Water utilities, dam operators and harbour authorities keep asking us for a small underwater inspection ROV with a grabber claw, so that they needn't send a diver for every cracked joint or dropped tool. They buy by tender. A bid that misses one line is out, and among the rest the price decides, so parts and assembly must stay under €1,500 at 2,000 vehicles a year. Their own technicians must be able to change a thruster with hand tools.

It works down to 100 m, sealed to IP68, in fresh water and in the sea, and must float neutral in both. It has to look up under a slab or down a wall and stay in that attitude, and hold its place in a 1 m/s current. With the claw on, it must pass a 350 mm round hatch, be no longer than 800 mm and weigh no more than 6.5 kg. The claw should open at least 140 mm at the tips, grip with 70 N at mid-jaw, carry 1.5 kg, and keep hold if the power drops. People will set the vehicle down hard on the claw, say 200 N at its front end, and haul it free by its cable with 300 N.

It runs with our handset and our 4 mm tether, which has four cores: two for data, two for the handset's 12 V wake signal. Crews fly to sites, so the battery must stay under 100 Wh. It should last an hour of slow inspection and be changed at the waterside without tools. We have CNC turning and milling, a sheet-metal corner, an assembly hall and a pressure tank. Around us are moulders, casters, extruders, stampers, anodisers, rubber and foam firms, board makers and the usual catalogues.

The designer's answer:

**What the water and the crew do to it**

- At 100 m the pressure is 1 MPa. A flat panel 116 mm wide would need √(0.5·1·116²/100) = 8 mm of wall for 100 MPa, so the hull is round.
- The body is about 267 × 165 mm in front view. With a drag coefficient of 1 it takes 0.5·1025·0.044·1² = 23 N in the 1 m/s current, before claw and tether.
- Holding any attitude needs control of all six directions.
- Hard knocks are 200 N at the claw's front and 300 N at the tether's hitch.

**Choices that shape the vehicle**

| Question | Taken | Alternative | Why it loses |
|---|---|---|---|
| Thrusters | eight, all canted | four level at 45°, four upright | 4·13·0.71 = 37 N ahead and 52 N up; canted, all eight work together for 65 N both ways |
| Hull | round tubes | box | 8 mm walls against 1.4 |
| Thruster motor | flooded, potted stator | dry motor in a pod | eight rotating seals at 10 bar to buy and replace |
| Claw drive | screw and push rod | gear motor on the jaws | needs 2·4.2 = 8.4 N m and a brake; the screw needs 0.9 N m and locks itself |

**A hull that opens at the stern**

Twelve 18650 cells in 6S2P give 22.2 V · 4.4 Ah = 97.7 Wh. In its holders their 4 × 3 block reaches 47 mm from the axis; with the spigots and seals round it, that leads to a hull of 116 mm outside and 112 mm bore. The battery is the hull's rear length and slides out, and the window fills the front, so neither end can carry the ports. A middle ring takes all fifteen in flat bays. A bulkhead behind the boards keeps splashes out while the battery is away.

Each joint between the hull's lengths has two O-rings of 2 mm cord. Between the seals the tubes are bored to a 1.4 mm wall. The longer one, 114.5 mm, should buckle at 0.92·69,000·(1.4/57.3)^2.5·57.3/114.5 = 3 MPa, three times the load. The window is toughened glass, 6 mm thick over a 57 mm opening: 1.2·1·28.5²/6² = 27 MPa, against 120 for toughened glass.

Tie rods inside draw the hull shut and keep the screws of its joints off the outside. They are 0.1 mm short, so the tubes' ends seat first.

**Eight thrusters and a frame**

Each axis is canted 32.5° inward and 41.5° up or down. That leaves 0.63 of its thrust ahead and 0.66 upright.

| Axis | Needed | Available |
|---|---|---|
| Rotor | at least 17 W for 13 N through the duct | 0.085 N m at 3,800 rpm = 34 W |
| Claw screw | 0.9 N m for 1,035 N, greased, friction 0.12 | 0.8 N m at 110 rpm, and 1.05 for a short peak |

The 13 N is an estimate. The propeller runs 0.7 mm clear of its duct. Plastic bushes and a shim carry the rotor; 13 N on the shim is 0.35 MPa.

Two moulded shrouds hold the thrusters and lamps. Four rods on each side of the ring and four side bars join them. Steel limiters take the frame screws' preload past the plastic. The lamps sit 70.5 mm to each side of the camera.

**A claw that holds without power**

An M10 × 1.5 screw has a lead angle of 3°, against a friction angle near 8°, so it locks. The nut moves the push rod 9 mm, and two links swing the jaws 46° each in 3.3 s. The motor's rated 0.8 N m would give each shut jaw (460·7 + 94·11)/60 = 71 N at 60 mm from its pivot, and a loss of 2% in the seals would bring that under 70. So the controller's current limit is set for 0.9 N m, within the motor's short peak, and the motor is cut off once the jaws stand still. Each jaw then takes (518·7 + 106·11)/60 = 80 N.

Wide open, each link pulls 518·15/7.4 = 1,050 N, which is the worst case for the pins: it bends their 3 mm to about 574 MPa. Annealed 316 yields near 200, so they are turned from hard-drawn bar with a proof stress of at least 650 MPa. The jaws' 4 mm pivot pins then carry some 1,020 N, which bends them to 1,020/2·4.05/6.1 = 340 MPa; they need the same bar, but are still of plain 316.

The tube bends most at the front saddle: with the 200 N at the jaws' tips, 200·406/1,214 = 67 MPa, against a yield of 240. Two rails hook round the lower rods from end to end, so the claw's moment reaches the rods beside their supports and not at mid-span.

**Neutral in two waters**

The vehicle displaces 5.46 litres, so sea water lifts 0.14 kg more than fresh. Foam fills the sleeves, the nose and the flooded front of the claw's tube. Stamped weights of 26 g in water make the difference: nine in the sea and four in fresh water with the claw on, and eight more without it. Each vehicle is delivered with seventeen, and with M3 screws 40 and 50 mm long for the taller stacks. One stack slides along the rods to set the pitch.

**Materials and processes**

| Pieces | Material | Process and what it asks |
|---|---|---|
| Front tube, caps, lid | 6061-T6 | turned, the caps and lid also milled; cones in the tube's mouths lead the O-rings in |
| Middle ring, battery tube | 6063-T6 | extruded, then machined; ears and keel run the full length first |
| Claw rails, trim clamps | 6063-T6 | extruded, sawn, drilled |
| Shrouds, sleeves | PC-ABS | moulded; draft, shroud walls of 2.5 mm |
| Ducts, propellers, latch | PA6-GF30 | moulded |
| Claw head, jaws, crosshead | 6061-T6 | milled; the head and crosshead turned first |
| Claw nut, screw | phosphor bronze, 316 | turned |
| Drive carrier | acetal | turned, milled |
| Tray, camera plate | 5052-H32 | cut from sheet; the tray bent |
| Trim weights | 316 | stamped |

The cost limit decides the ring. Cut from solid it would start as 4.5 kg of bar, 145 mm across; an extrusion brings the ears almost free. Both jaws are the same piece, one of them turned over.

The claw's gear motor, the thrusters' stators and magnets, cells, connectors, thrust bearing, glass, valve and sensors are bought.

**Cables that come out again**

Each motor cable plugs into the ring, runs through a side sleeve and enters its duct's wide strut. A 3.4 mm slit lets the 4 mm cable be pressed into the closed sleeve and pulled out again. The boards sit on a tray that leads the drivers' heat to the bulkhead.

The tether's eye hangs on a cleat on the rear shroud. Two keepers on the battery latch narrow the way off to 1.6 mm. Between eye and plug lie 222 mm of cable, of which a straight pull uses 219, so the plug carries none of a pull from straight astern.

**Assembly and service**

Ports go into the ring first, then the boards on their bulkhead, the front tube and the cap. Rods, shrouds with their thrusters, and side bars follow. The battery, latch, tether and claw come last.

To change the battery, ease the vent knob, draw two lock pins, lift the latch and pull the folding bail. Drawn back along its axis, a duct meets the side bar, so to change a thruster the shroud comes off first, with its eight screws and its cables unplugged, and at the stern with the battery and the tether's eye taken off before it; two more screws then free the thruster.

**Check against the brief**

| Target | Verdict |
|---|---|
| 100 m, IP68 | to be tested; the tubes and the window hold by calculation |
| 350 mm hatch | met: 287 mm circle |
| 800 mm long | met: 719 mm |
| 6.5 kg | met: 5.57 kg trimmed for the sea, though above my own 5.0 kg allotment |
| Neutral in both waters | met by calculation, rising with 21 to 28 g; set in a tank |
| Any attitude | to be tested; 6.7 N m of pitch against a righting moment of 0.33 |
| 1 m/s current | missed with more than some 17 m of tether lying square across the flow, the most that the spare 42 N holds at 0.5·1025·0.004·1.2·1² = 2.5 N a metre, before the claw's own drag and the thrust that the propellers lose in the flow are taken off; with less, to be tested. Deeper down a weighted line must lead the tether to well within that length of the vehicle; its weight has to be worked out, and the crew has one more thing to lower |
| 140 mm opening | met: over 155 mm |
| 70 N grip | to be tested; 80 N before friction in the seals and the claw's pins, which may take 12% of it and has to be worked out |
| 1.5 kg payload | met only with the claw hanging down, where 8·13·0.63 = 65 N of thrust lifts the load's 1.5·9.81 = 15 N; missed with the vehicle level, at about 1 kg in the jaws, so the manual must tell crews to lift anything heavier stern first. Whether that will do is a question for the buyer, still unanswered; if not, the thrusters must give more pitch |
| Hold without power | met: the screw locks |
| 200 N on the claw | to be tested in the mount; the tube holds, at 67 MPa, but the jaws and the fork that carries them must be worked out for 200 N at the tips |
| 300 N on the tether | to be tested at the cleat |
| Handset and four-core tether | to be tested with the handset; two cores run to the video module's modem, two carry the 12 V wake signal to the battery |
| Under 100 Wh | met: 97.7 Wh |
| One hour | to be tested; full power lasts 14 minutes |
| Battery without tools | met |
| Thruster with hand tools | met, but only with the shroud off: ten screws |
| €1,500 | not costed; the extruded ring, flooded motors and shared jaw serve it, but parts and assembly must be priced for 2,000 a year before any bid |

Three weak spots remain. The tether has 3 mm of slack to spare. Near wide open, full grip bends the claw's 3 mm link pins to about 574 MPa, so even in hard-drawn bar they need a load test, and the jaws' pivot pins, at about 340 MPa, must be of such bar too. The claw isn't neutral alone, so the crew must put on eight weights whenever it comes off. The weighted line for the tether and the hard-drawn pivot pins aren't in the model yet.

design.py (build123d, millimetres) builds the pieces and their assembly, and ends with product, the parts list, where each made piece names the folder of its shop programs. Its other words: bodies: what moves as one, the first standing still; joins: how the copies of a body hold; joints: a tree, each at 0 in the pose drawn; after: joints that move first; holds_by: the pair that keeps a setting, or hand, or load; stops: copies that meet at the end of a range; loops: pins that close a linkage; couples: gears, screws, belts and cables; cables: drawn only; order: each copy with the way it comes from, and how far; show: about six seconds of the product at work; comes_out: pulls right out; bends: pressed aside as the other moves; yearly: how many are made in a year; spec: the ratings, loads, sizes and flows of such a product; drives: what moves each axis; tools: tool points with their payload; balances: it walks, flies, swims or balances. Part 1 of 5:

FILE: design.py
"""Eight-thruster inspection ROV with a grabber claw.

Sizes are in the vehicle's own frame: X to port, Y up, Z ahead along the hull's axis, Z = 0 midway between the shrouds.
A turned outline is a list of rows (diameter, z), front first; a third number chamfers that corner, or rounds it if negative.
"""
import functools
import math

from build123d import *


CLEAR = {2: 2.4, 2.5: 2.9, 3: 3.4, 4: 4.5}  # clearance holes
PITCH = {2: 0.4, 2.5: 0.45, 3: 0.5, 4: 0.7, 5: 0.8, 10: 1.5}
GLAND = {2: (2.65, 1.5), 1.5: (2, 1.2), 1: (1.3, 0.8)}  # O-ring cord: the groove's width, and its depth from the face that is sealed
CORNERS = [(1, 1), (-1, 1), (-1, -1), (1, -1)]

# ---- Pressure hull
HULL_D, HULL_BORE, DOCK_BORE = 116, 112, 110
SPIGOT_D, SPIGOT_BORE, SPIGOT_L, SEAL_AT = HULL_BORE - 0.1, 106, 13, (4.3, 9)  # two O-rings on each spigot
THIN_BORE, SEAL_LAND, THIN_RAMP = 113.2, SPIGOT_L + 1, 2  # between their seals the tubes are bored out to a wall of 1.4, which buckles beyond 300 m
SEAL_STRETCH, MOUTH_L, MOUTH_ANGLE = 2, 2.5, 20  # the rings are that much smaller than their grooves, and a cone leads them into each bore
MOUTH_FLARE = 2 * MOUTH_L * math.tan(math.radians(MOUTH_ANGLE))
NOSE, CAP_SEAM, FRONT_SEAM, REAR_SEAM, LID_SEAM, END_SEAM, TAIL = 177.5, 140, 42.5, -45.5, -48.5, -163, -202.5
TIE_X, TIE_Y, TIE_R, TIE_AF, TIE_THREAD, TIE_STUD = 16, 36.5, 45.5, 5.5, 4, 6.5  # tie rods draw the hull shut from inside
TIE_GAP = 0.1  # the rods are that much short: the tubes' ends seat first, and the rods at 750 N; their screws take 0.8 N m
TIES = [(sx * TIE_X, sy * TIE_Y) for sx, sy in CORNERS]
BATTERY_TIES, BATTERY_TIE_TAP = [(0, TIE_R), (0, -TIE_R)], 7.6
WINDOW_D, WINDOW_T, WINDOW_SEAT = 62, 6, 22.5  # seat ahead of the cap's shoulder
GASKET_T, GASKET_ROOM = 0.5, 0.4  # between the glass and its ring
BEZEL_D, BEZEL_PITCH, BEZEL_L = 70, 0.75, NOSE - CAP_SEAM - WINDOW_SEAT - WINDOW_T - GASKET_ROOM  # thread
NOTCH_D, NOTCH_R, NOTCH_FLOOR, NOTCH_TURN = 5, 30, 4, 20
MASK_D, MASK_T, LENS_D = 56.8, 0.5, 17
SNOUT, SNOUT_FLOOR = 32.5, 26.7
FRONT_CAP_OUT = [(76, SNOUT, 0.5), (76, 25), (88, 14), (HULL_D, 3, -3), (HULL_D, 0, 0.3), (SPIGOT_D, 0), (SPIGOT_D, -SPIGOT_L, 1)]
FRONT_CAP_IN = [(BEZEL_D, SNOUT), (BEZEL_D, SNOUT_FLOOR), (WINDOW_D + 0.1, SNOUT_FLOOR, 0.4), (WINDOW_D + 0.1, WINDOW_SEAT), (MASK_D + 0.3, WINDOW_SEAT),
                (MASK_D + 0.3, WINDOW_SEAT - 0.6), (53, WINDOW_SEAT - 0.6), (53, 18), (72, 18, -2), (72, 0), (SPIGOT_BORE, 0), (SPIGOT_BORE, -SPIGOT_L, 0.5)]
FRONT_CAP_GROOVES = [(HULL_BORE - 2 * GLAND[2][1], -z, GLAND[2][0]) for z in SEAL_AT]  # diameter, middle, width
FRONT_CAP_RECESSES = [(BEZEL_D + 0.4, SNOUT_FLOOR + 0.65, 1.3), (WINDOW_D + 2 * GLAND[1.5][1], WINDOW_SEAT + 2, GLAND[1.5][0])]
CAP_POCKETS, CAP_RIB = [(52.5, 4), (48.5, 7), (44.5, 10), (41, 13), (39, 16)], 8  # radius and floor of the steps that lighten the cap between its ribs
WINDOW_RING_OUT = [(BEZEL_D, BEZEL_L, 0.4), (BEZEL_D, 0, 0.5)]
WINDOW_RING_IN = [(66, BEZEL_L), (55, 2), (55, 0)]
FRONT_TUBE_L, BATTERY_TUBE_L = CAP_SEAM - FRONT_SEAM, LID_SEAM - END_SEAM
KEEL_W, KEEL_Y, KEEL_SLOTS, KEEL_SLOT = 10, 63, (-16, -36, -56, -76), (12, 3.2, 3)  # slots: length, width, depth
KEEL_RIB_X, KEEL_RIB = 12, (2.5, 58.5)  # a low rib on each side of the keel: width, and depth under the axis
KEEL_PIN_Y, KEEL_PIN, KEEL_THREAD, KEEL_NOTCH = -59.3, (2.5, 4), 5, 4.9  # the head of an ISO 4762 screw in the keel's end clocks the lid, and with it the connector

# ---- Middle ring, which carries every port
BULKHEAD_Z, BULKHEAD_T, BULKHEAD_RIM = -25.5, 3, 6  # it shuts the hull against splashes while the battery is out
BULKHEAD_OUT = [(DOCK_BORE - 0.1, 0, 0.8), (DOCK_BORE - 0.1, -BULKHEAD_RIM, 0.3)]
BULKHEAD_IN = [(0, 0), (0, -BULKHEAD_T), (104, -BULKHEAD_T), (104, -BULKHEAD_RIM)]
BULKHEAD_GROOVE = (DOCK_BORE - 2 * GLAND[2][1], -BULKHEAD_RIM / 2, GLAND[2][0])
BULKHEAD_SCREWS = [(sx * 18, sy * 44) for sx, sy in CORNERS]
BREATHER_Y, BREATHER_D, PATCH = -30, 12, (19, 0, 0.3)  # a membrane in the bulkhead and one in the lid pass air, but no water
SEAL_WASHER = (7, 3.1, 1)  # under each screw that passes the bulkhead or the lid
EAR_D, EAR_Z, EAR_L, BAND_D = 12, -23.5, 10, 118
RING_OUT = [(SPIGOT_D, FRONT_SEAM + SPIGOT_L, 1), (SPIGOT_D, FRONT_SEAM), (HULL_D, FRONT_SEAM, 0.3), (HULL_D, EAR_Z), (147, EAR_Z), (147, EAR_Z - EAR_L), (HULL_D, EAR_Z - EAR_L), (HULL_D, REAR_SEAM, 0.3)]
RING_BORE, PAD_R, TOP_PAD_R, RING_RIB = 105.4, 47.8, 45.8, 7  # a pad behind each bay, thicker under the card's cap, and ribs for the bulkhead's screws
RING_IN = [(SPIGOT_BORE, FRONT_SEAM + SPIGOT_L, 0.5), (SPIGOT_BORE, 46), (86, 40.5), (86, BULKHEAD_Z), (DOCK_BORE, BULKHEAD_Z), (DOCK_BORE, REAR_SEAM + MOUTH_L), (DOCK_BORE + MOUTH_FLARE, REAR_SEAM)]
RING_GROOVES = [(HULL_BORE - 2 * GLAND[2][1], FRONT_SEAM + z, GLAND[2][0]) for z in SEAL_AT]
ROD_X, ROD_Y, ROD_D = 26.5, 61, 7
RODS = [(sx * ROD_X, sy * ROD_Y) for sx, sy in CORNERS]
PORT_FLOOR, BAY_FRONT, BAY_CORNER = 53, 41, 5.5
BAYS = {a: (33, -22, 16) if a % 180 == 90 else (24, -21, 11.5) for a in range(0, 360, 45)}  # angle: width, rear end and its corners
PADS = {a: TOP_PAD_R if a == 90 else PAD_R for a in BAYS}
FRONT_PORT_Z, REAR_PORT_Z, SOCKET_Z, CARD_Z, SENSOR_Z, VENT_Z = 28.5, -1.5, -7.5, 26.5, 23.5, -10
DIAGONALS = (45, 135, 225, 315)
CABLE_PORTS = [(a, z) for z in (FRONT_PORT_Z, REAR_PORT_Z) for a in DIAGONALS] + [(0, FRONT_PORT_Z), (180, FRONT_PORT_Z)]
SMALL_PORTS = CABLE_PORTS + [(270, SENSOR_Z), (0, VENT_Z)]  # M10 x 1
LARGE_PORTS = [(90, SOCKET_Z), (270, SOCKET_Z)]  # M16 x 1
CARD_PORTS = [(90, CARD_Z)]  # M20 x 1; five turns engage
SMALL_PORT, LARGE_PORT, CARD_PORT = (10, 11), (16, 17), (20, 21)  # thread and seat; the O-ring seals between the seat and the thread's relief
PORTS = [(SMALL_PORTS, SMALL_PORT), (LARGE_PORTS, LARGE_PORT), (CARD_PORTS, CARD_PORT)]
PORT_SEAT, PORT_STUD, PORT_SEAL_Z, PORT_LEAD_IN = 2.2, 7, -1.35, 0.7  # a cone of 60 degrees leads each O-ring into its seat
SMALL_NUT, LARGE_NUT, SMALL_STUD, LARGE_STUD, CARD_STUD = (14, 3), (19, 2.5), 9.5, 11, 8  # across flats and height of the back nut that locks each fitting
PORT_FLARE = PORT_LEAD_IN * math.tan(math.radians(30))
CABLE_D, PENETRATOR_AF, PENETRATOR_HEX, PENETRATOR_L, POT_D, POT_L = 4, 14, 4.5, 16, 7, 10
POT_CORES = (2, 4)  # the jacket ends in the resin, which closes round the bare cores over that width and length
COUPLING, CABLE_PLUG_L = (8, 10.5), 18  # thrusters and lamps plug in at the ring: M8 x 1, and its end
PENETRATOR_OUT = [(10, PENETRATOR_L, 0.6), (10, PENETRATOR_HEX), (16.2, PENETRATOR_HEX, 1), (16.2, 0, 0.6), (10, 0), (10, -PORT_STUD, 0.7)]
PENETRATOR_IN = [(POT_D, PENETRATOR_L), (POT_D, PENETRATOR_L - POT_L), (4.2, PENETRATOR_L - POT_L), (4.2, -PORT_STUD)]  # the cable is potted in
CARD_WING = (33, 26)  # the oblong top of the card cap
CARD_CAP_OUT = [(CARD_WING[0], 19, -1.5), (CARD_WING[0], 15), (25.6, 15), (25.6, 0, 0.4), (CARD_PORT[0], 0), (CARD_PORT[0], -CARD_STUD, 0.7)]
CARD_CAP_IN = [(0, 19), (0, 14), (15, 14), (15, -CARD_STUD, 0.5)]
CARD, CARD_SLOT, READER_NOSE = (11, 1, 15), 8, (14, 6)  # microSD; the reader's nose centres in the cap, and the card stands clear of the port
READER, READER_TAPE = (24, 24, 10), 0.5  # foam tape holds it, and gives as the ring warms
FLUTES, FLUTE_D, FLUTE_R, FLUTE_TOP = 8, 6, 14.6, 14
SOCKET_TAIL, SOCKET_AF, TETHER_PLUG_L, ELBOW_Z, ELBOW_L = 13, 19, 54, 17, 20
VALVE_TOP, VALVE_KNOB, VALVE_SCREW = 17.5, (18, 3.5), (6, 0.75, 7)  # the knob's thread: diameter, pitch and length

# ---- Battery: 6S2P, 22.2 V, 4.4 Ah
LID_WEB = (-2, -4.5)
LID_OUT = [(DOCK_BORE - 0.1, SPIGOT_L, 1), (DOCK_BORE - 0.1, 0), (HULL_D, 0, 0.3), (HULL_D, LID_SEAM - REAR_SEAM, 0.3), (SPIGOT_D, LID_SEAM - REAR_SEAM), (SPIGOT_D, LID_SEAM - REAR_SEAM - SPIGOT_L, 1)]
LID_IN = [(104, SPIGOT_L, 0.5), (104, LID_WEB[0]), (0, LID_WEB[0]), (0, LID_WEB[1]), (SPIGOT_BORE, LID_WEB[1]), (SPIGOT_BORE, LID_SEAM - REAR_SEAM - SPIGOT_L, 0.5)]
DOCK_GROOVE_D = DOCK_BORE - 2 * 1.7  # these two rings slide at each change of the battery, and are squeezed by only 15 %
LID_GROOVES = [(DOCK_GROOVE_D, z, GLAND[2][0]) for z in SEAL_AT] + [(HULL_BORE - 2 * GLAND[2][1], LID_SEAM - REAR_SEAM - z, GLAND[2][0]) for z in SEAL_AT]
CATCH, END_D, END_LEDGE, END_POCKET, END_FLOOR = -3, 106, -24, 68, -34.5  # the latch falls behind the step at CATCH
END_RELIEF, END_RIBS = 94, (43, 9)  # the ledge is pocketed to that diameter, between ribs for the pack's holes and for the bail's
BAIL_SEAT, BAIL_STEP, BAIL_Z, BAIL_THREAD = 100, -26, -32.5, (4, 7.2)  # a folding bail pulls the battery out
BAIL_R, BAIL_W, BAIL_T, BAIL_LEG, BAIL_PIVOT = BAIL_SEAT / 2, 10, 2.5, 8, (5.5, 3)  # the pivots are the shoulders of DIN 923 M4 screws
BAIL_WASHER = (12, 6.4, BAIL_PIVOT[1] - BAIL_T)  # DIN 137, pressed flat under each head: the bail stays where it is put
END_CAP_OUT = [(SPIGOT_D, SPIGOT_L, 1), (SPIGOT_D, 0), (HULL_D, 0, 0.3), (HULL_D, CATCH, 0.3), (END_D, CATCH), (END_D, BAIL_STEP, -1.5), (BAIL_SEAT, BAIL_STEP), (BAIL_SEAT, TAIL - END_SEAM, -4)]
END_CAP_IN = [(SPIGOT_BORE, SPIGOT_L, 0.5), (SPIGOT_BORE, 1), (102, -1), (102, END_LEDGE), (END_POCKET, END_LEDGE), (END_POCKET, END_FLOOR, -3), (0, END_FLOOR), (0, TAIL - END_SEAM)]
END_CAP_GROOVES = [(HULL_BORE - 2 * GLAND[2][1], z, GLAND[2][0]) for z in SEAL_AT]
BATTERY_ROD_L = REAR_SEAM + LID_WEB[1] - END_SEAM - END_LEDGE - TIE_GAP
CELL_D, CELL_L, CELL_PITCH, CELL_TOP = 18.4, 65, 20, (8, 13, 1.2)  # 18650 with a flat top: its plus cap, and the groove round it
CELLS = [((i - 1.5) * CELL_PITCH, (j - 1) * CELL_PITCH) for j in range(3) for i in range(4)]
HOLDER_EAR, HOLDER_POCKET, HOLDER_LIP, HOLDER_WALL = 2, 7.5, 1.2, 1.4
BOARD_T, PACK_POSTS = 1.6, (50, 15, 50, 20)  # from the lid aft; their lengths set the cells' place, and with it the trim
FOOT_HOLE = (7, 4.5)  # the last four posts steady the pack in holes of the cap
GUARD_Z = REAR_SEAM + LID_WEB[1] - PACK_POSTS[0]  # the protection board's front
HOLDER_Z = GUARD_Z - BOARD_T - PACK_POSTS[1] - HOLDER_EAR
PACK_Z = HOLDER_Z - PACK_POSTS[2] / 2
GUARD_SIZE, WIRE_PITCHES, WIRE_HOLE, PACK_WIRE = (62, 82), {"cells": 16, "pack": 7.2}, 2.9, 3.6  # the heavy wires, 2.5 mm2, are soldered in
STRIP_T, STRIP_W = 0.3, 12
DOCK_Y, DOCK_CUT, DOCK_CORNER, DOCK_SCREW_X, DOCK_FLANGE, DOCK_TAIL = 18, (22, 10), 2.6, 15.5, 2.5, 6  # blind-mate battery connector
DOCK_GASKET, DOCK_LIFT, DOCK_MOUTH, DOCK_FLOAT = 1, 0.8, (19, 7), 0.8  # the gasket is squeezed to DOCK_LIFT; the tongue may be DOCK_FLOAT off each way

# ---- Boards and camera
TRAY_T, TRAY_W, TRAY_FRONT, TRAY_DROP, TRAY_BEND = 2, 72, 134, 18, 2
TRAY_SCREWS, TAB_X, TAB_W, TAB_POINT = [(-22, -12), (22, -12)], 24, 6, 5
BOARD_W, BOARD_L, BOARD_HOLES, BOARD_LIFT = 70, 72, (62, 64), 3
DRIVER_Z, MAIN_Z, PAD_SIZE = 22, 97, (34, 36, 3.5)  # the pads are squeezed to BOARD_LIFT
PLATE_D, PLATE_T, CAMERA_W, CAMERA_L, CAMERA_HOLES, PLATE_WINDOW = 90, 1.5, 30, 13, 24, (14, 6, 8)
TIE_L = CAP_SEAM - PLATE_T - BULKHEAD_Z - TIE_GAP
MOTOR_PLUG_X, PLUG_H = 25, 5
MOTOR_PLUGS = [(sx * MOTOR_PLUG_X, DRIVER_Z - z) for z in (FRONT_PORT_Z, REAR_PORT_Z) for sx in (1, -1)]  # places on a board; its y points aft
POWER_PLUG, SIGNAL_PLUG = (0, 29), (0, -30)
MAIN_PLUGS = {"power": (18, 29), "lower": (0, 30), "upper": (-18, 30), "claw": (28, 18), "depth": (-28, 18), "starboard": (28, -17), "port": (-28, -17), "video": (0, -30)}
GUARD_PLUGS = {"cells": (0, -24), "pack": (0, DOCK_Y), "sense": (0, -12), "data": (22, DOCK_Y), "thermistor": (-22, DOCK_Y)}
LINK_PLUGS = {"main": (20, -22), "tether": (10, 28), "card": (-10, 28), "camera": (0, -22)}

# ---- Shrouds
WALL, DRAFT, ROLL = 2.5, 1.2, 5
SHUT_OFF = 4  # where steel shuts on steel, it leans that far from the pull
RIM = [(111, 0), (114.5, 10.5), (125, 23), (132.3, 37), (132.8, 52), (126, 68.5), (112, 79.3), (94, 82.5), (73, 80), (55, 70.3), (46, 62.7), (40.5, 56.8), (35.5, 54.3), (30, 56), (17, 61.2), (0, 63.5)]
RIM_BACK = [(0, 149, 0), (10, 149, 20), (50, 129, 100), (82, 119.5, 30), (130, 119.5, 0)]  # the skirt's edge: height, station, radius
WING_TOP, WING_SWEEP, WING_DROP = 173.5, (133, 23.5), (82, 41)  # how far the face falls back at that width and that height
BULGE_TOP, BULGE_R, BULGE_DROP, BULGE_W, BULGE_OVAL = 178.5, 62, 45, 54, 0.9
SKIN_HUB, SKIN_BACK, DECK_Z, DECK_W = 28, 112, 129, 46
FLANGE_D, FLANGE_Z, OPENING_D = 146, 137.5, 70.6
BOSS_D, BOSS_Z, ROD_END = 11, 125.5, 130
LIMITER_D, LIMITER_L, LIMITER_FLANGE = 4.5, 4, (6.5, 0.5)  # a flanged sleeve takes each frame screw's preload past the plastic, to the rod or the bar
LIMITER_HOLE, LIMITER_SEAT, ROD_SEAT = LIMITER_D + 0.1, LIMITER_FLANGE[0] + 0.2, ROD_END + LIMITER_L
DRAIN, DRAIN_TIP = [(96.5, 0), (107.5, 8), (107.5, -8)], 1.4
COLLAR_BORE, COLLAR_D, KEYWAY = 117, 122, (11.5, 64.2)  # the battery's guide
RIB_T, RIB_H, RIBS_X, RIBS_Y = 1.2, 5.5, (76, 88, 100, 112), (0, 12, 24, 56)
CLEAT = [(15, 60, 0), (8, 66, 6), (6, 70, 6), (6, 80.5, 2.5), (13.5, 80.5, 1.2), (13.5, 77, 1.6), (17, 77, 1.6), (17, 85, 5), (8, 89.5, 14)]  # its port half: corners and their radii
CLEAT_T, CLEAT_EDGE, CLEAT_Y = 5, 1.3, 78  # the tether's eye pulls at that height, or over the head if its grip lies on the far side
# 115 of cable form the eye: it is buttoned on one horn at a time with the latch half lifted, and the shut latch's keepers bar its way back
EYE_R, EYE_LEG, EYE_SPREAD = 3.1 * CABLE_D, CABLE_D / 2 + 0.1, math.radians(17)  # two straight legs spread from the tie to the loop
EYE_THROAT = (EYE_R / math.cos(EYE_SPREAD) - EYE_LEG) / math.tan(EYE_SPREAD)
EYE_L = EYE_THROAT + EYE_R * math.tan(EYE_SPREAD / 2)
GRIP_L, GRIP_WALL, GRIP_MOUTH = 7, 1.2, 1  # the tie is moulded over both legs
ARCH, ARCH_L, ARCH_RELIEF = (59.8, 63.3, 22), 9, 13.5  # the cleat stands on an arch (radii, half width) between the rods' bosses; the collar is relieved that far each way under it
CLEAT_FACE = (8, 2)  # its front leans from that far ahead of the deck's edge to that
CLEAT_CORE = [(8.4, 63.9, 0.8), (1.8, 69, 4), (1.8, 82.8, 1), (11, 82.8, 1.5), (11, 86.2, 1.5)]  # half of what is cored out of its back
HINGE_Y, HINGE_Z, LOCK_Z, LATCH_PIN_D, KNUCKLE_X, KNUCKLE_T, KNUCKLE_R, LOCK_PIN_L = 66.5, 143, 156, 3, 16.5, 4, 4, 10  # a lock pin on each side
LATCH_DROP, LATCH_TOE, LATCH_HOLES = 20, 1.2, [(0, LATCH_PIN_D - 0.1), (LOCK_Z - HINGE_Z, LATCH_PIN_D)]  # the hinge's knurled pin is pressed in
LATCH_W, LATCH_CHEEK, LATCH_TOP, LATCH_T, LATCH_L, LATCH_OPEN = 44, 3, 7, 2.5, -END_SEAM - CATCH + 0.5 - HINGE_Z, 74.5
LATCH_PAD_X, LATCH_PAD, LATCH_RIBS = 14.5, (11, 18, 1.2), (3, 3.4)  # two raised pads, with that many ribs at that pitch
LATCH_BOSS = (10, 8, 2)  # between them, for the thumb
# Two keepers on the latch close the way under the cleat's horns to 1.6, against 4 of cable; the lock pins hold them there
KEEPER_X, KEEPER_W, KEEPER_EDGE = 17.5, 5.6, 0.8
KEEPER_TIP, KEEPER_CHIN, KEEPER_ROOT = (13, -7.7, 1.2), (12, -7.5), 4  # above and aft of the hinge: the tip's corner with its radius, where the front falls back to clear the deck, and where the back runs out
KNUCKLE_FRONT = [(2.2, -3.6), (4.3, -0.9)]  # the corners of a knuckle's front, above and aft of the hinge: the keeper swings down ahead of it

# Foam glued on the front cap, under the shroud's bulge; z = 0 is the cap's seam
NOSE_FLOAT_OUT = [(84, 31, -1.5), (93.6, 26.5, -20), (114.6, 12, -20), (119, 6.5)]
NOSE_FLOAT_IN = [(76.2, 31), (77, 24.4), (88.1, 14.1), (107.4, 6.5)]
NOSE_FLOAT_GAP = 9  # between the halves, for the lamps' bosses

# ---- Lamps; z = 0 is the glass's seat
LAMP_X, LAMP_Z, LAMP_OPENING, LAMP_DISH = 70.5, 163, 27.2, (43, 8.5)
GLASS_D, GLASS_T, LAMP_THREAD, LAMP_PITCH, LAMP_BACK, LAMP_FLOOR, LED_D, LED_T = 23, 5, 28, 0.75, -6, -3.5, 20, 1.6
LAMP_BODY_OUT = [(LAMP_THREAD, 3.1, 0.5), (LAMP_THREAD, LAMP_BACK, 0.3), (10, LAMP_BACK), (10, -14, 0.5)]
LAMP_BODY_IN = [(GLASS_D + 0.1, 3.1, 0.3), (GLASS_D + 0.1, 0), (20.4, 0), (20.4, LAMP_FLOOR), (4.2, LAMP_FLOOR), (4.2, LAMP_FLOOR - 0.5), (POT_D, LAMP_FLOOR - 0.5), (POT_D, -14)]
LAMP_RECESS = (GLASS_D + 2 * GLAND[1][1], 1.45, GLAND[1][0])
LAMP_BEZEL_D, LAMP_SHOULDER = 30.6, 4.3
LAMP_BEZEL_OUT = [(26.8, 6.3, 0.3), (26.8, LAMP_SHOULDER), (LAMP_BEZEL_D, LAMP_SHOULDER, 0.3), (LAMP_BEZEL_D, -3, 0.3)]
LAMP_BEZEL_IN = [(21.5, 6.3, 0.4), (21.5, GLASS_T), (GLASS_D + 0.3, GLASS_T), (GLASS_D + 0.3, 3.3), (LAMP_THREAD, 3.3), (LAMP_THREAD, -3)]
LAMP_BEZEL_RELIEF = (LAMP_THREAD + 0.3, 2.65, 1.3)
STRAP_HOLES, STRAP_W, STRAP_T, STRAP_Z, LAMP_BOSS_D = 39, 16, 2, LAMP_BACK - 1.6, 6.5  # it presses on the lamp through an O-ring
LEAD_WAY = (8.1, 4, 1.3)  # length, width and depth of the groove in which the three 1 mm cores lie side by side to the LED's edge

# ---- Thrusters; z = 0 is the duct's rim, +z points out of the shroud
DUCT_AT, DUCT_IN, DUCT_UP = (77.5, 56, 151.3), 32.5, 41.5  # cant inward, and up or down
DUCT_L, DUCT_WAIST, MOUNT_Z, DUCT_HOLE, WELL_Z, WELL_T = 38, -19, -7, 63.6, -4, 2  # where the front shroud stands over the rim, a well runs down round the duct
DUCT_OUT = [(61.2, 0, -0.4), (62.7, -5, -20), (63, DUCT_WAIST), (62.7, -33, -20), (60.4, -DUCT_L, -0.4)]
DUCT_IN_ROWS = [(58.6, 0, -0.4), (56.7, -4, -10), (56.6, MOUNT_Z), (57.3, -DUCT_L, -0.4)]
CONE_D, CONE_TIP, CONE_WALL = 26, 8, 2
STRUT_R = DUCT_IN_ROWS[0][0] / 2 + 0.3
STRUTS, STRUT_T, WIDE_STRUT, WIDE_W, STRUT_TOP, STRUT_DRAFT = (230, 350), 2, 110, 7.6, -0.6, 1.5
CHANNEL_W, CHANNEL_TOP, CHANNEL_ENDS, CHEEK_H = 4.9, -2.4, (9, STRUT_R - 1.5), 6.4  # the cable lies loose between the wide strut's cheeks
MOTOR_SCREW_R, MOTOR_SCREW_TURN, MOTOR_SCREW_SEAT = 8.5, WIDE_STRUT - 60, -4.5
LUG_Z, LUG_T, LUG_HOLES, LUG_BOSS_D, LUG_PILOT = 124.5, 3, [(104, 70.5), (118, 63)], 6.6, 8  # on the shroud
LUG_PLATE = [(88, 68), (100, 78), (109, 76), (124.5, 64), (121, 56.5), (103, 57)]
LUG_RIBS, LUG_RIB_R, LUG_RIB_T = [(25, -36), (42, -33)], 35.2, 1.8  # angle round the duct, and where each rib runs out
# The flooded outrunner
BASE_T, TUBE_END, BUSH_FLANGE = 8, -24, 0.75
STATOR_D, STATOR_L, STATOR_Z = 20, 12, -BASE_T - 2
MOTOR_BASE_OUT = [(CONE_D, 0, 0.3), (CONE_D, -BASE_T, 0.3), (10, -BASE_T), (10, STATOR_Z), (7.96, STATOR_Z), (7.96, TUBE_END, 0.3)]
MOTOR_BASE_IN = [(5.5, 0, 0.3), (5.5, TUBE_END, 0.3)]
# Two pockets in the base are cast full of resin: the cable's jacket ends in one, its three cores pass a slot, and in the other they are soldered to the stator's pins
SPLICE_RADII, SPLICE_DEPTH, SPLICE_RIB, SPLICE_CORNER, SPLICE_SLOT, RESIN_H = (4.25, 12), 7, 4.5, 2, 2.5, 6.8
CABLE_Z, JACKET_R, CORE_D, CORE_PITCH, CORE_R, CORE_ANGLES = -3.6, 8, 1, 1.1, 5.8, (0, 42, 84)
PIN_R, PIN_ANGLES, PIN_D, PIN_NECK, PIN_TOP = 8.2, (100, 122, 144), 0.8, 2.2, -1.8
ROTOR_Z, ROTOR_D, ROTOR_T = MOUNT_Z + TUBE_END - BUSH_FLANGE - 0.1, 24.8, 4.5  # the hub's thrust face
ROTOR_HUB_OUT = [(9, 0, 0.2), (9, -0.5), (22.96, -0.5, 0.3), (22.96, -3), (ROTOR_D, -3), (ROTOR_D, -ROTOR_T - 0.5, 0.3)]
ROTOR_HUB_IN = [(3, 0, 0.2), (3, -ROTOR_T - 0.5)]
SHAFT_D, SHIM_T, SHIM_Z = 3.96, 0.5, MOUNT_Z + BUSH_FLANGE + 0.1 - ROTOR_Z  # the shim takes the thrust that pulls the rotor off
CLIP_GROOVE = (3.2, SHIM_Z + SHIM_T + 0.325, 0.65)
SHAFT_OUT = [(SHAFT_D, 28.5, 0.3), (SHAFT_D, 0), (3.06, 0), (3.06, -4.8, 0.3)]  # the end is knurled, and pressed into the hub
PROP_Z, PROP_D, HUB_D, HUB_L, HUB_END, PROP_SCREW_R = ROTOR_Z - ROTOR_T - 0.5, 55.6, 28.4, 17, 2.5, 7  # z = 0: the seat on the rotor
HUB_RIM, HUB_RECESS, HUB_BOSS, WASH_D = 2, 22, 5, 4  # water runs through hub and rotor, and rinses the magnets' gap
BLADES, BLADE_Z = 3, 9
BLADE_ROWS = [(11, 13.5, 42, 1.7), (17, 17.5, 31, 1.5), (23, 19.5, 24, 1.2), (29, 17, 19.5, 0.9)]  # radius, chord, angle, thickness
BLADE_EDGE = 0.7

# ---- Side bars and sleeves
BAR_D, BAR_X, BAR_Y, BAR_END_X, BAR_BEND, BAR_CRANK, BAR_STRAIGHT, BAR_END, BAR_SCREW_Z = 8, 100.5, 43, 125.5, 16, 50, 80, 143, 139
BAR_SLANT = (BAR_END_X - BAR_X - 2 * BAR_BEND * (1 - math.cos(math.radians(BAR_CRANK)))) / math.sin(math.radians(BAR_CRANK))
BAR_TAIL = BAR_END - BAR_STRAIGHT - 2 * BAR_BEND * math.sin(math.radians(BAR_CRANK)) - BAR_SLANT * math.cos(math.radians(BAR_CRANK))
SIDE_SEAT, RIM_WIDEST, BAR_FLAT = 131.8, (133.35, 45.2), 5
SLEEVE_L, SLEEVE_W, SLEEVE_TOP, SLEEVE_FOOT, SLEEVE_WAIST, SLEEVE_TAB, SLEEVE_WALL = 144, 21, 18.5, -23, -13, (15, 32), 1.4  # the tabs blend into the waist between those lengths
SLEEVE_SCREWS, SLEEVE_CABLE_Y, SLEEVE_SEAT = (-61, 0, 61), -17, 7.7  # the way through the sleeve
SLEEVE_FLANK, SLEEVE_EDGE = 100, 3.5
SLEEVE_SLIT = CABLE_D - 0.6  # along the seam of each tab: the motor's cable is pressed through it into the shut sleeve
FLOAT_L, FLOAT_PLAY, FLOAT_HOLE = 138, 0.15, 8  # two of them fill each sleeve
ROD_HOLES = (101.5, 49.5, -2.5)  # M3, for accessories
FRONT_ROD_L, REAR_ROD_L, ROD_STUD = ROD_END - EAR_Z, ROD_END + EAR_Z - EAR_L, 17
ROD_FLATS = (5.5, 5)  # across and long: the front shroud's sockets clock the front rods' holes
TOMMY_D, TOMMY_Z = 2.5, 75.5  # a pin through this hole tightens a rear rod once the front shroud is on

# ---- Claw
CLAW_Y, CLAW_D, CLAW_BORE, CLAW_FRONT, CLAW_REAR, PLUG_D = -93, 37, 34.5, 380, 15, 34.3
CLAW_SCREWS, CLAW_DRAINS = (CLAW_FRONT - 5.5, 231, 213, CLAW_REAR + 5), (366, 239)  # the front of the tube floods through two holes below
STEP_D, STEP_L = 35.5, 7.5  # the rear end is bored out, so that the O-rings pass its screw holes unharmed
CLAW_TUBE_L = CLAW_FRONT - CLAW_REAR
CLAW_TUBE_OUT = [(CLAW_D, 0), (CLAW_D, -CLAW_TUBE_L)]
CLAW_TUBE_IN = [(CLAW_BORE, 0, 0.5), (CLAW_BORE, STEP_L + 1.2 - CLAW_TUBE_L), (STEP_D, STEP_L - CLAW_TUBE_L), (STEP_D, -CLAW_TUBE_L, 0.2)]
# The claw's mount: two rails hook round the lower rods from the ring's ears to the shroud's bosses, and carry two saddles
RAIL_Z, RAIL_L, RAIL_HALF, RAIL_WEB, RAIL_HOLES = ROD_HOLES[1], 145, 6, 7, (-61, -43.5, -29.5, 29.5, 43.5, 61)  # the tapped holes lie in the foot, counted from the middle
RAIL_OUTLINE = [(-4, -RAIL_HALF, 0.5), (10, -RAIL_HALF, 0.5), (10, -0.5, 1), (5.3, -0.5, 0), (5.3, 5.5, 5), (-2, 5.5, 0.5), (-2, 0, 0), (-4, 0, 0)]
SADDLE_Z, SADDLE_TOP, SADDLE_X = (RAIL_Z + RAIL_HOLES[-1], RAIL_Z + RAIL_HOLES[2]), -ROD_Y - RAIL_HALF - CLAW_Y, ROD_X + RAIL_WEB
CLAMP_T, CLAMP_WALL, CLAMP_X, CLAMP_EAR, CLAMP_GAP, CLAMP_FOOT, SADDLE_EAR = 10, 3.5, 25.5, 29, 1.5, 3.5, 5
SADDLE_WING, SADDLE_NECK, SADDLE_KNEE = 4.5, (14, 16), 27  # the wings grow out of the band there, and are flat from there on
CLAMP_KEY = 6  # the heads of the rear cap's two screws stand in these holes, and key the tube
PIVOT_X, PIVOT_Z, PIVOT_D, PIVOT_R, FORK_FLOOR, FORK_H, FORK_GAP = 13.5, 22.5, 4, 4.5, 11, 16, 7.2
HEAD_COLLAR, HEAD_STEP, HEAD_FLARE = 2.5, (11, 27, 8), 5.3  # above and below the fork a step (width, height, front) flares out of the collar
HEAD_OUT = [(CLAW_D, PIVOT_Z + PIVOT_R), (CLAW_D, 0, 0.3), (PLUG_D, 0), (PLUG_D, -11, 0.8)]
GUIDE_D, BUSH_D, BUSH_L, BUSH_COLLAR = 10, 12, 15, (18, 1)  # the bush in which the crosshead's shank slides
BUSH_Z = FORK_FLOOR - BUSH_L + BUSH_COLLAR[1]
HEAD_IN = [(BUSH_D, PIVOT_Z + PIVOT_R), (BUSH_D, BUSH_Z, 0.4), (BUSH_COLLAR[0] + 0.3, BUSH_Z), (BUSH_COLLAR[0] + 0.3, -11, 0.6)]
HEAD_POCKETS = (13.3, 6, 10.5)  # radius, diameter and depth of four holes between its screws, which lighten it
JAW_T, TONGUE_T, JAW_OPEN, JAW_PIN, LINK_L, LINK_W, LINK_T, LINK_PIN_D = 11, 7, 46, (-7, 11), 15, 6.4, 3, 3
JAW_EDGE, JAW_GAP, JAW_L = 0.02 - PIVOT_X, 2, 114  # from the pivot: x outward, y ahead; the teeth stand back from the middle
JAW_TAPER, JAW_LAP, JAW_LAP_PLAY = (17, 6), 101, 1  # it thins from there to that at the tip; beyond the lap the tips cross, each clear of the middle plane by its own play on the pin
JAW_CROSS, JAW_RAMP = 3, 1  # each tip reaches that far past the middle, on a ramp of that height which leads it over the other
JAW_OUTLINE = [(-1.7, -7.5, 4.2), (10, 3, 8), (10, 30, 150), (6.5, 68, 120), (-0.5, 93, 80), (JAW_EDGE + 3.5, JAW_L, 2), (JAW_EDGE - JAW_CROSS, JAW_L, 2), (JAW_EDGE - JAW_CROSS, JAW_LAP + 7, 4),
               (JAW_EDGE, JAW_LAP + 2.5, 7.5), (JAW_EDGE, JAW_LAP - 4, 0), (JAW_EDGE + JAW_GAP + 1, 84, 60), (JAW_EDGE + JAW_GAP, 70, 20), (JAW_EDGE + JAW_GAP, 9, 4)]
JAW_STEP = [(-20, -12, 0), (16, -12, 0), (16, 6.5, 0), (-20, 6.5, 0)]
JAW_POCKETS = [(18, 8, 34.5, 7.4, 7.5), (37, 7.1, 53, 5.5, 6.8), (55.5, 5.2, 70, 3.2, 5.8), (72.5, 2.8, 84.5, 0, 4.4), (87, -0.8, 97, -4.3, 2.2)]  # y and outer x at each end, corner
JAW_RIM, TEETH, TOOTH_D = -8.7, range(20, 70, 4), 2.5
LINK_SLOT, JAW_SLOT = LINK_T + 0.2, (-3.4, 16)  # each link lies in a slot of the crosshead and one of its jaw: that slot's floor and end
CROSS_X, CROSS_BLOCK, CROSS_L, CROSS_PIN, CROSS_FORK = 3.5, (14, JAW_T, 9.5), 38.3, 34.5, 7.3  # its shank fills the bush over the whole stroke, and takes the side load of one jaw
CROSS_SEAT, CROSS_THREAD = 8, 7.5  # the rod's end is piloted that deep, ahead of which half turns on its thread set the shut jaws
CROSS_OUT = [(17, CROSS_L), (17, CROSS_L - CROSS_BLOCK[2]), (GUIDE_D - 0.03, CROSS_L - CROSS_BLOCK[2]), (GUIDE_D - 0.03, 0, 0.5)]


def crosshead_station(opening):
    """Where the crosshead's pins stand when the jaws are open by that angle."""
    pin = Vector(*JAW_PIN).rotate(Axis.Z, -opening)
    return CLAW_FRONT + PIVOT_Z + pin.Y - math.sqrt(LINK_L ** 2 - (PIVOT_X + pin.X - CROSS_X) ** 2)


STROKE = crosshead_station(JAW_OPEN) - crosshead_station(0)
# The claw's drive
GEAR_Z, ADAPTER_L, ADAPTER_FLANGE, GEAR_D, GEAR_L, GEAR_BOSS, GEAR_PCD, GEAR_SHAFT = 126, 10, 2, 28, (33, 38), 16, 22, (6, 16, 5.5)
THRUST_Z, THRUST_SIZE, NUT_Z, NUT_D, NUT_L, NUT_THREAD, KEY_Z, KEY_D, KEY_FIT = 150, (10, 24, 9), 161, 14, 31, 21, 26.5, 3, 2.97
CARRIER_Z, CARRIER_L, PUSH_D, PUSH_SEAT, LEAD = GEAR_Z + ADAPTER_FLANGE, 107, 6, 9, PITCH[10]
BUFFER, BUFFER_SEAT = (13, 6.5, 20), 91.5  # the nut ends its opening stroke 1.5 into this spring, so that the thread never jams on a hard stop
RACE_SEAT, RACE_Z = THRUST_SIZE[1] - 0.04, THRUST_Z + THRUST_SIZE[2] - CARRIER_Z  # the bearing's housing washer is pressed in
CARRIER_OUT = [(PLUG_D, CARRIER_L, 0.8), (PLUG_D, 0, 0.8)]
CARRIER_IN = [(PUSH_D + 0.1, CARRIER_L, 0.5), (PUSH_D + 0.1, BUFFER_SEAT), (NUT_D + 0.2, BUFFER_SEAT), (NUT_D + 0.2, RACE_Z, 0.3), (RACE_SEAT, RACE_Z), (RACE_SEAT, RACE_Z - 3, 0.3), (25, RACE_Z - 3),
              (25, 12), (GEAR_D, 12), (GEAR_D, 0, 0.3)]
CARRIER_GROOVES = [(CLAW_BORE - 2 * GLAND[2][1], z, GLAND[2][0]) for z in (75, 79.5)]
CARRIER_WAISTS = [(28.5, 24.5, 21), (18.5, 53.5, 37), (18.5, 94, 11)]
CARRIER_RECESSES = [(PUSH_D + 2 * GLAND[1.5][1], CARRIER_L - z, GLAND[1.5][0]) for z in (4, 10)]
OVERRUN = 1.2  # the nut can run on past each end, so that the shut jaws and the buffer end its stroke
KEY_SLOT = (NUT_Z + KEY_Z + STROKE / 2 - CARRIER_Z, STROKE + 2 * OVERRUN + KEY_D, KEY_D + 0.1)  # middle, length, width
LOCK_SCREW_Z, LOCK_HOLE, LOCK_THREAD, WASHER_Z, WASHER_SIZE = GEAR_Z + 7.5, 4.6, 7.5, 6, (15, 8, 1.5)  # screw heads key the adapter in the carrier; the washer takes the thrust of opening
ADAPTER_OUT = [(GEAR_D - 0.04, ADAPTER_L, 0.4), (GEAR_D - 0.04, ADAPTER_FLANGE), (PLUG_D, ADAPTER_FLANGE), (PLUG_D, 0, 0.4)]
ADAPTER_IN = [(15.3, ADAPTER_L, 0.3), (15.3, WASHER_Z), (WASHER_SIZE[1], WASHER_Z), (WASHER_SIZE[1], 2.3), (GEAR_BOSS + 0.1, 2.3), (GEAR_BOSS + 0.1, 0, 0.3)]
SCREW_L, SET_SCREW_Z, SCREW_FOOT = 30, -10.5, GEAR_Z + WASHER_Z + WASHER_SIZE[2] + 0.1 - THRUST_Z
LEAD_SCREW_OUT = [(10, SCREW_L, 1), (10, 0), (18, 0, 0.3), (18, -3, 0.3), (15, -3), (15, SCREW_FOOT, 0.4)]
LEAD_SCREW_IN = [(0, SCREW_L), (0, -6), (GEAR_SHAFT[0], -6), (GEAR_SHAFT[0], SCREW_FOOT, 0.3)]
NUT_OUT = [(NUT_D, NUT_L, 0.5), (NUT_D, 0, 0.5)]
NUT_IN = [(PUSH_D, NUT_L, 0.3), (PUSH_D, NUT_THREAD), (10, NUT_THREAD), (10, 0)]
PUSH_L, PUSH_STUD = round(crosshead_station(0) - CROSS_PIN + CROSS_SEAT - NUT_Z - NUT_L, 1), 6.3
PUSH_ROD_OUT = [(5, PUSH_L + PUSH_STUD, 0.5), (5, PUSH_L), (PUSH_D - 0.03, PUSH_L, 0.25), (PUSH_D - 0.03, -PUSH_SEAT, 0.4)]
PUSH_RELIEF = (3.9, PUSH_L + 0.65, 1.3)
CLAW_FLOAT = (CLAW_BORE - 0.5, PUSH_D + 1, CLAW_FRONT + HEAD_OUT[-1][1] - CARRIER_Z - CARRIER_L - 1)  # outside, bore, length
SHANK_ROOM = (GUIDE_D + 1, 7)  # in the float's front, for the crosshead
CLAW_CAP_T, CLAW_CAP_FLOOR, KEY_L, TERMINAL_X, TUBE_THREAD, MOTOR_PLUG = 3, 8, 20, 9, 5.9, (14, 6, 8)
CLAW_CAP_OUT = [(PLUG_D, 18, 0.8), (PLUG_D, STEP_L - 0.2), (STEP_D - 0.1, STEP_L - 0.2, 0.3), (STEP_D - 0.1, 0), (CLAW_D, 0, 0.3), (CLAW_D, -CLAW_CAP_T, 0.6)]
CLAW_CAP_IN = [(28, 18), (28, CLAW_CAP_FLOOR), (10, CLAW_CAP_FLOOR), (10, PORT_SEAT - CLAW_CAP_T), (SMALL_PORT[1], PORT_SEAT - CLAW_CAP_T),
               (SMALL_PORT[1], PORT_LEAD_IN - CLAW_CAP_T), (SMALL_PORT[1] + 2 * PORT_FLARE, -CLAW_CAP_T)]
CLAW_CAP_GROOVES = [(CLAW_BORE - 2 * GLAND[2][1], z, GLAND[2][0]) for z in (10.5, 14.8)]
PIVOT_GRIP, LINK_GRIP = FORK_H + 0.1, JAW_T + 0.2
PIVOT_PIN_OUT = [(6.5, 1.2, 0.3), (6.5, 0), (PIVOT_D - 0.04, 0), (PIVOT_D - 0.04, -PIVOT_GRIP - 2, 0.3)]
LINK_PIN_OUT = [(5.5, 1, 0.3), (5.5, 0), (LINK_PIN_D - 0.04, 0), (LINK_PIN_D - 0.04, -LINK_GRIP - 1.8, 0.3)]
PIVOT_PIN_GROOVE, LINK_PIN_GROOVE = (3.2, -PIVOT_GRIP - 0.325, 0.65), (2.3, -LINK_GRIP - 0.325, 0.65)  # DIN 6799
THRUST_BALL_BEARING_BORE, THRUST_BALL_BEARING_OD, THRUST_BALL_BEARING_H = THRUST_SIZE
THRUST_BALL_BEARING_HB, THRUST_BALL_BEARING_R, THRUST_BALL_BEARING_BALL, THRUST_BALL_BEARING_N = 11, 0.3, 4.762, 10
AXIS_HEIGHT = -CLAW_Y + CLAW_D / 2 + CLAMP_WALL

# ---- Trim: a stack of weights slides on the lower rods, a second is screwed under the claw's rails, and a float is glued on the claw
WEIGHT_L, WEIGHT_W, WEIGHT_T, WEIGHT_CORNER = 78, 24, 2, 3
ROD_WEIGHTS, RAIL_WEIGHTS, TRIM_Z, RAIL_SEAT = 6, 3, -90, RAIL_Z + RAIL_HOLES[-2]  # as set for the sea, with the claw on
TRIM_CLAMP_L, TRIM_JAWS, TRIM_SLIT = 14, (-2.5, 12.5), (11, 2)  # about the rod's axis: from the jaws' tips to their back; the end and width of the slit that the stack's screw draws shut
SADDLE_FLOAT, SADDLE_FLOAT_Z, SADDLE_FLOAT_TOP = (114, 55, 33), 53, 22.5  # width, length and depth; its station, and its top above the claw's axis, clear of the rails' screws

SADDLE_FLOAT_HUMP, SADDLE_FLOAT_EDGE, SADDLE_FLOAT_DRAFT, GLUE_LINE = (40, 9), (10, 8, 3), 1.5, 0.1  # it rises between the rails; the radii of its corners, its underside and that hump

UP = (Align.CENTER, Align.CENTER, Align.MIN)
DOWN = (Align.CENTER, Align.CENTER, Align.MAX)


# ================================================================ Sketches and frames
def section(outside, inside=None):
    """The half section of a turned piece, on Plane.XZ."""
    rows = [*outside, *(inside or [(0, outside[0][1]), (0, outside[-1][1])])[::-1]]
    with BuildSketch(Plane.XZ) as half:
        Polygon(*[(d / 2, z) for d, z, *_ in rows[::-1]], align=None)
        for d, z, edge in (row for row in rows if len(row) > 2):
            corner = half.vertices().sort_by_distance((d / 2, z, 0))[0]
            (chamfer if edge > 0 else fillet)(corner, abs(edge))
    return half.sketch


def grooves(rows, to):
    """Sections of grooves (diameter, middle, width) that run out to the diameter `to`."""
    with BuildSketch(Plane.XZ) as cuts:
        for d, z, width in rows:
            with Locations(((d + to) / 4, z)):
                Rectangle(abs(to - d) / 2, width)
    return cuts.sketch


def rounded(rows):
    """A polygon of rows (x, y, corner radius)."""
    with BuildSketch() as shape:
        Polygon(*[row[:2] for row in rows], align=None)
        for x, y, radius in rows:
            if radius:
                fillet(shape.vertices().sort_by_distance((x, y, 0))[0], radius)
    return shape.sketch


def symmetric(rows):
    """The same from its half on the +x side."""
    return rounded([*rows, *[(-x, y, radius) for x, y, radius in rows[::-1]]])


def radial(angle, z, radius):
    """A plane that looks out from the z axis; its x lies along that axis."""
    way = Vector(1, 0, 0).rotate(Axis.Z, angle)
    return Plane(way * radius + Vector(0, 0, z), x_dir=(0, 0, 1), z_dir=way)


def relief(thread):
    return thread - 1.4, -PORT_SEAT / 2, PORT_SEAT


def port_stud(thread, length):
    """The rows of a bought fitting from its shoulder down: the O-ring's neck, and the thread."""
    neck = relief(thread)[0]
    return [(neck, 0), (neck, -PORT_SEAT), (thread, -PORT_SEAT), (thread, -length, 0.5)]


def tube_rows(outside, length, thinned=True):
    mouth = [(HULL_BORE + MOUTH_FLARE, 0), (HULL_BORE, -MOUTH_L)] + thinned * [(HULL_BORE, -SEAL_LAND), (THIN_BORE, -SEAL_LAND - THIN_RAMP)]
    return [(outside, 0), (outside, -length)], mouth + [(d, -length - z) for d, z in mouth[::-1]]


def tie_rod_relief(length):
    return 3.1, length + 0.55, 1.1


def tie_rod_rows(length):
    return [(TIE_THREAD, length + TIE_STUD, 0.4), (TIE_THREAD, length), (6.4, length, 0.4), (6.4, 0, 0.4)]


# ================================================================ Pressure hull
def cap_pockets(radius):
    """Four pockets between the ribs that take the tie rods."""
    with BuildSketch() as pockets:
        Circle(radius)
        Circle(27, mode=Mode.SUBTRACT)
        with Locations(*[Location((x, y), math.degrees(math.atan2(y, x))) for x, y in TIES]):
            Rectangle(40, CAP_RIB, mode=Mode.SUBTRACT)
        fillet(pockets.vertices(), 5.5)
    return pockets.sketch


def make_front_cap():
    with BuildPart() as cap:
        revolve(section(FRONT_CAP_OUT, FRONT_CAP_IN))
        revolve(grooves(FRONT_CAP_GROOVES, HULL_D), mode=Mode.SUBTRACT)
        revolve(grooves(FRONT_CAP_RECESSES, 50), mode=Mode.SUBTRACT)
        for radius, floor in CAP_POCKETS:
            extrude(cap_pockets(radius), floor, mode=Mode.SUBTRACT)
        with Locations(*TIES):
            Cylinder(TIE_THREAD / 2, TIE_STUD, align=UP, mode=Mode.SUBTRACT)  # M4
    return cap.part


def make_window_ring():
    with BuildPart() as ring:
        revolve(section(WINDOW_RING_OUT, WINDOW_RING_IN))  # M70 x 0.75
        with Locations((0, 0, NOTCH_FLOOR)), PolarLocations(NOTCH_R, 4, NOTCH_TURN):
            Cylinder(NOTCH_D / 2, BEZEL_L, align=UP, mode=Mode.SUBTRACT)  # for a pin spanner
    return ring.part


def make_mask():
    with BuildPart() as mask:
        with BuildSketch():
            Circle(MASK_D / 2)
            Circle(LENS_D / 2 + 0.3, mode=Mode.SUBTRACT)
        extrude(amount=MASK_T)
    return mask.part


def make_front_tube():
    with BuildPart() as tube:
        revolve(section(*tube_rows(HULL_D, FRONT_TUBE_L)))
    return tube.part


def ring_profile():
    """The middle ring's extrusion: a tube with four ribs that become the rods' ears."""
    with BuildSketch() as bore:
        Circle(RING_BORE / 2)
        for angle, (width, *_) in BAYS.items():
            with PolarLocations(PADS[angle] + 3, 1, angle):
                Trapezoid(2 * width + 2, 6, 18, rotation=90, mode=Mode.SUBTRACT)
        with Locations((0, PAD_R + 3)):
            Rectangle(2 * BULKHEAD_SCREWS[0][0], 6, mode=Mode.SUBTRACT)
        for x, y in BULKHEAD_SCREWS:
            with Locations(Location((x, y), math.degrees(math.atan2(y, x)))):
                Circle(RING_RIB / 2, mode=Mode.SUBTRACT)
                Rectangle(2 * RING_RIB, RING_RIB, align=(Align.MIN, Align.CENTER), mode=Mode.SUBTRACT)
    with BuildSketch() as profile:
        Circle(BAND_D / 2)
        for x, y in RODS:
            with Locations(Location((x, y), math.degrees(math.atan2(y, x)))):
                Circle(EAR_D / 2)
                Rectangle(EAR_D, EAR_D, align=(Align.MAX, Align.CENTER))
        fillet([v for v in profile.vertices() if abs(math.hypot(v.X, v.Y) - BAND_D / 2) < 0.01 and abs(v.Y) > 1], 1.5)
        add(bore.sketch, mode=Mode.SUBTRACT)
    return profile.sketch


def bay(angle):
    """The outline of a flat recess for ports: square in front, round behind."""
    width, rear, corner = BAYS[angle]
    half = width / 2
    return radial(angle, 0, PORT_FLOOR) * rounded([(rear, -half, corner), (BAY_FRONT, -half, BAY_CORNER), (BAY_FRONT, half, BAY_CORNER), (rear, half, corner)])


def make_middle_ring():
    with BuildPart() as ring:
        extrude(ring_profile(), 60, both=True)
        revolve(section(RING_OUT, RING_IN), mode=Mode.INTERSECT)
        revolve(grooves(RING_GROOVES, HULL_D), mode=Mode.SUBTRACT)
        for angle in BAYS:
            extrude(bay(angle), HULL_D / 2 - PORT_FLOOR, mode=Mode.SUBTRACT)
        for ports, (thread, seat) in PORTS:
            with Locations(*[radial(angle, z, PORT_FLOOR) for angle, z in ports]):
                CounterBoreHole(thread / 2, seat / 2, PORT_SEAT, 12)
                Cone(seat / 2, seat / 2 + PORT_FLARE, PORT_LEAD_IN, align=DOWN, mode=Mode.SUBTRACT)
        with Locations((0, 0, EAR_Z)), Locations(*RODS):
            Hole(4.2 / 2, EAR_L)
        with Locations((0, 0, BULKHEAD_Z)), Locations(*BULKHEAD_SCREWS):
            Cylinder(3 / 2, 7, align=UP, mode=Mode.SUBTRACT)  # M3
    return ring.part


def make_penetrator():
    with BuildPart() as penetrator:
        revolve(section(PENETRATOR_OUT, PENETRATOR_IN))
        revolve(grooves([relief(SMALL_PORT[0])], 12), mode=Mode.SUBTRACT)
        with BuildSketch():
            RegularPolygon(PENETRATOR_AF / 2, 6, major_radius=False)
        extrude(amount=PENETRATOR_L, both=True, mode=Mode.INTERSECT)
    return penetrator.part


def card_wing():
    with BuildSketch() as outline:
        RectangleRounded(CARD_WING[0] + 1, CARD_WING[1], 10)
    return outline.sketch


def make_card_cap():
    with BuildPart() as cap:
        revolve(section(CARD_CAP_OUT, CARD_CAP_IN))
        revolve(grooves([relief(CARD_PORT[0])], CARD_PORT[1]), mode=Mode.SUBTRACT)
        extrude(card_wing(), CARD_CAP_OUT[0][1], both=True, mode=Mode.INTERSECT)
        with PolarLocations(FLUTE_R, FLUTES):
            Cylinder(FLUTE_D / 2, FLUTE_TOP, align=UP, mode=Mode.SUBTRACT)  # finger flutes
    return cap.part


@functools.cache
def make_tie_rod(length=TIE_L):
    with BuildPart() as rod:
        revolve(section(tie_rod_rows(length)))
        revolve(grooves([tie_rod_relief(length)], TIE_AF), mode=Mode.SUBTRACT)
        with BuildSketch():
            RegularPolygon(TIE_AF / 2, 6, major_radius=False)
        extrude(amount=length + TIE_STUD, mode=Mode.INTERSECT)
        Cylinder(3 / 2, 7.5, align=UP, mode=Mode.SUBTRACT)  # M3
    return rod.part


def dock_holes():
    """What the bulkhead and the lid share: the connector's opening, its two M3 holes, and the breather."""
    with BuildSketch() as holes:
        with Locations((0, DOCK_Y)):
            RectangleRounded(*DOCK_CUT, DOCK_CORNER)
            with GridLocations(2 * DOCK_SCREW_X, 0, 2, 1):
                Circle(3 / 2)
        with Locations((0, BREATHER_Y)):
            Circle(BREATHER_D / 2)
    return holes.sketch


def make_bulkhead():
    with BuildPart() as bulkhead:
        revolve(section(BULKHEAD_OUT, BULKHEAD_IN))
        revolve(grooves([BULKHEAD_GROOVE], HULL_D), mode=Mode.SUBTRACT)
        with Locations(*BULKHEAD_SCREWS, *TIES, *TRAY_SCREWS):
            Hole(CLEAR[3] / 2)
        extrude(dock_holes(), -BULKHEAD_T, mode=Mode.SUBTRACT)
    return bulkhead.part


def board_holes(z):
    """Places (x, z) of the four screws of the boards at that station."""
    return [(sx * BOARD_HOLES[0] / 2, z + sz * BOARD_HOLES[1] / 2) for sx, sz in CORNERS]


def tray_tabs():
    """Their points find two holes in the camera plate as the hull is shut."""
    side = [(TAB_W / 2, TRAY_FRONT), (TAB_W / 2, CAP_SEAM + 0.5), (1, CAP_SEAM + TAB_POINT)]
    with BuildSketch() as tabs:
        with GridLocations(2 * TAB_X, 0, 2, 1):
            Polygon(*side, *[(-x, z) for x, z in side[::-1]], align=None)
    return tabs.sketch


def make_tray():
    """It carries the boards, and leads the drivers' heat to the bulkhead."""
    with BuildPart() as tray:
        with BuildSketch(Plane.YZ) as side:
            Polygon((TRAY_T / 2, TRAY_FRONT), (-TRAY_T / 2, TRAY_FRONT), (-TRAY_T / 2, BULKHEAD_Z + TRAY_T), (-TRAY_DROP, BULKHEAD_Z + TRAY_T), (-TRAY_DROP, BULKHEAD_Z), (TRAY_T / 2, BULKHEAD_Z), align=None)
            fillet(side.vertices().sort_by_distance((-TRAY_T / 2, BULKHEAD_Z + TRAY_T, 0))[0], TRAY_BEND)
            fillet(side.vertices().sort_by_distance((TRAY_T / 2, BULKHEAD_Z, 0))[0], TRAY_BEND + TRAY_T)
        extrude(amount=TRAY_W / 2, both=True)
        extrude(Plane.XZ * tray_tabs(), TRAY_T / 2, both=True)
        with Locations(Plane.XZ), Locations(*board_holes(DRIVER_Z), *board_holes(MAIN_Z)):
            Cylinder(CLEAR[3] / 2, TRAY_T, mode=Mode.SUBTRACT)
        with Locations((0, 0, BULKHEAD_Z)), Locations(*TRAY_SCREWS):
            Cylinder(CLEAR[3] / 2, TRAY_T, align=UP, mode=Mode.SUBTRACT)
    return tray.part


def make_camera_plate():
    with BuildPart() as plate:
        with BuildSketch():
            Circle(PLATE_D / 2)
            with Locations(*TIES):
                Circle(CLEAR[TIE_THREAD] / 2, mode=Mode.SUBTRACT)
            with GridLocations(CAMERA_HOLES, CAMERA_HOLES, 2, 2):
                Circle(CLEAR[2] / 2, mode=Mode.SUBTRACT)
            with GridLocations(2 * TAB_X, 0, 2, 1):
                Circle(TAB_W / 2 + 0.35, mode=Mode.SUBTRACT)
            with Locations((0, PLATE_WINDOW[2])):
                RectangleRounded(*PLATE_WINDOW[:2], 2, mode=Mode.SUBTRACT)  # for the camera's lead
            with PolarLocations(32, 6, 30):
                Circle(9, mode=Mode.SUBTRACT)  # air passes
        extrude(amount=PLATE_T)
    return plate.part


@functools.cache
def make_driver_board():
    with BuildPart() as board:
        with BuildSketch():
            RectangleRounded(BOARD_W, BOARD_L, 2)
            with GridLocations(*BOARD_HOLES, 2, 2):
                Circle(3.2 / 2, mode=Mode.SUBTRACT)
        extrude(amount=BOARD_T)
    return board.part


def make_main_board():
    return make_driver_board()


# ================================================================ Battery
def make_battery_lid():
    with BuildPart() as lid:
        revolve(section(LID_OUT, LID_IN))
        revolve(grooves(LID_GROOVES, HULL_D), mode=Mode.SUBTRACT)
        with Locations(*TIES, *BATTERY_TIES):
            Hole(CLEAR[3] / 2)
        extrude(dock_holes(), -SPIGOT_L, mode=Mode.SUBTRACT)
        with Locations((0, KEEL_PIN_Y)):
            Hole(KEEL_NOTCH / 2)  # the notch for the keel pin's head
    return lid.part
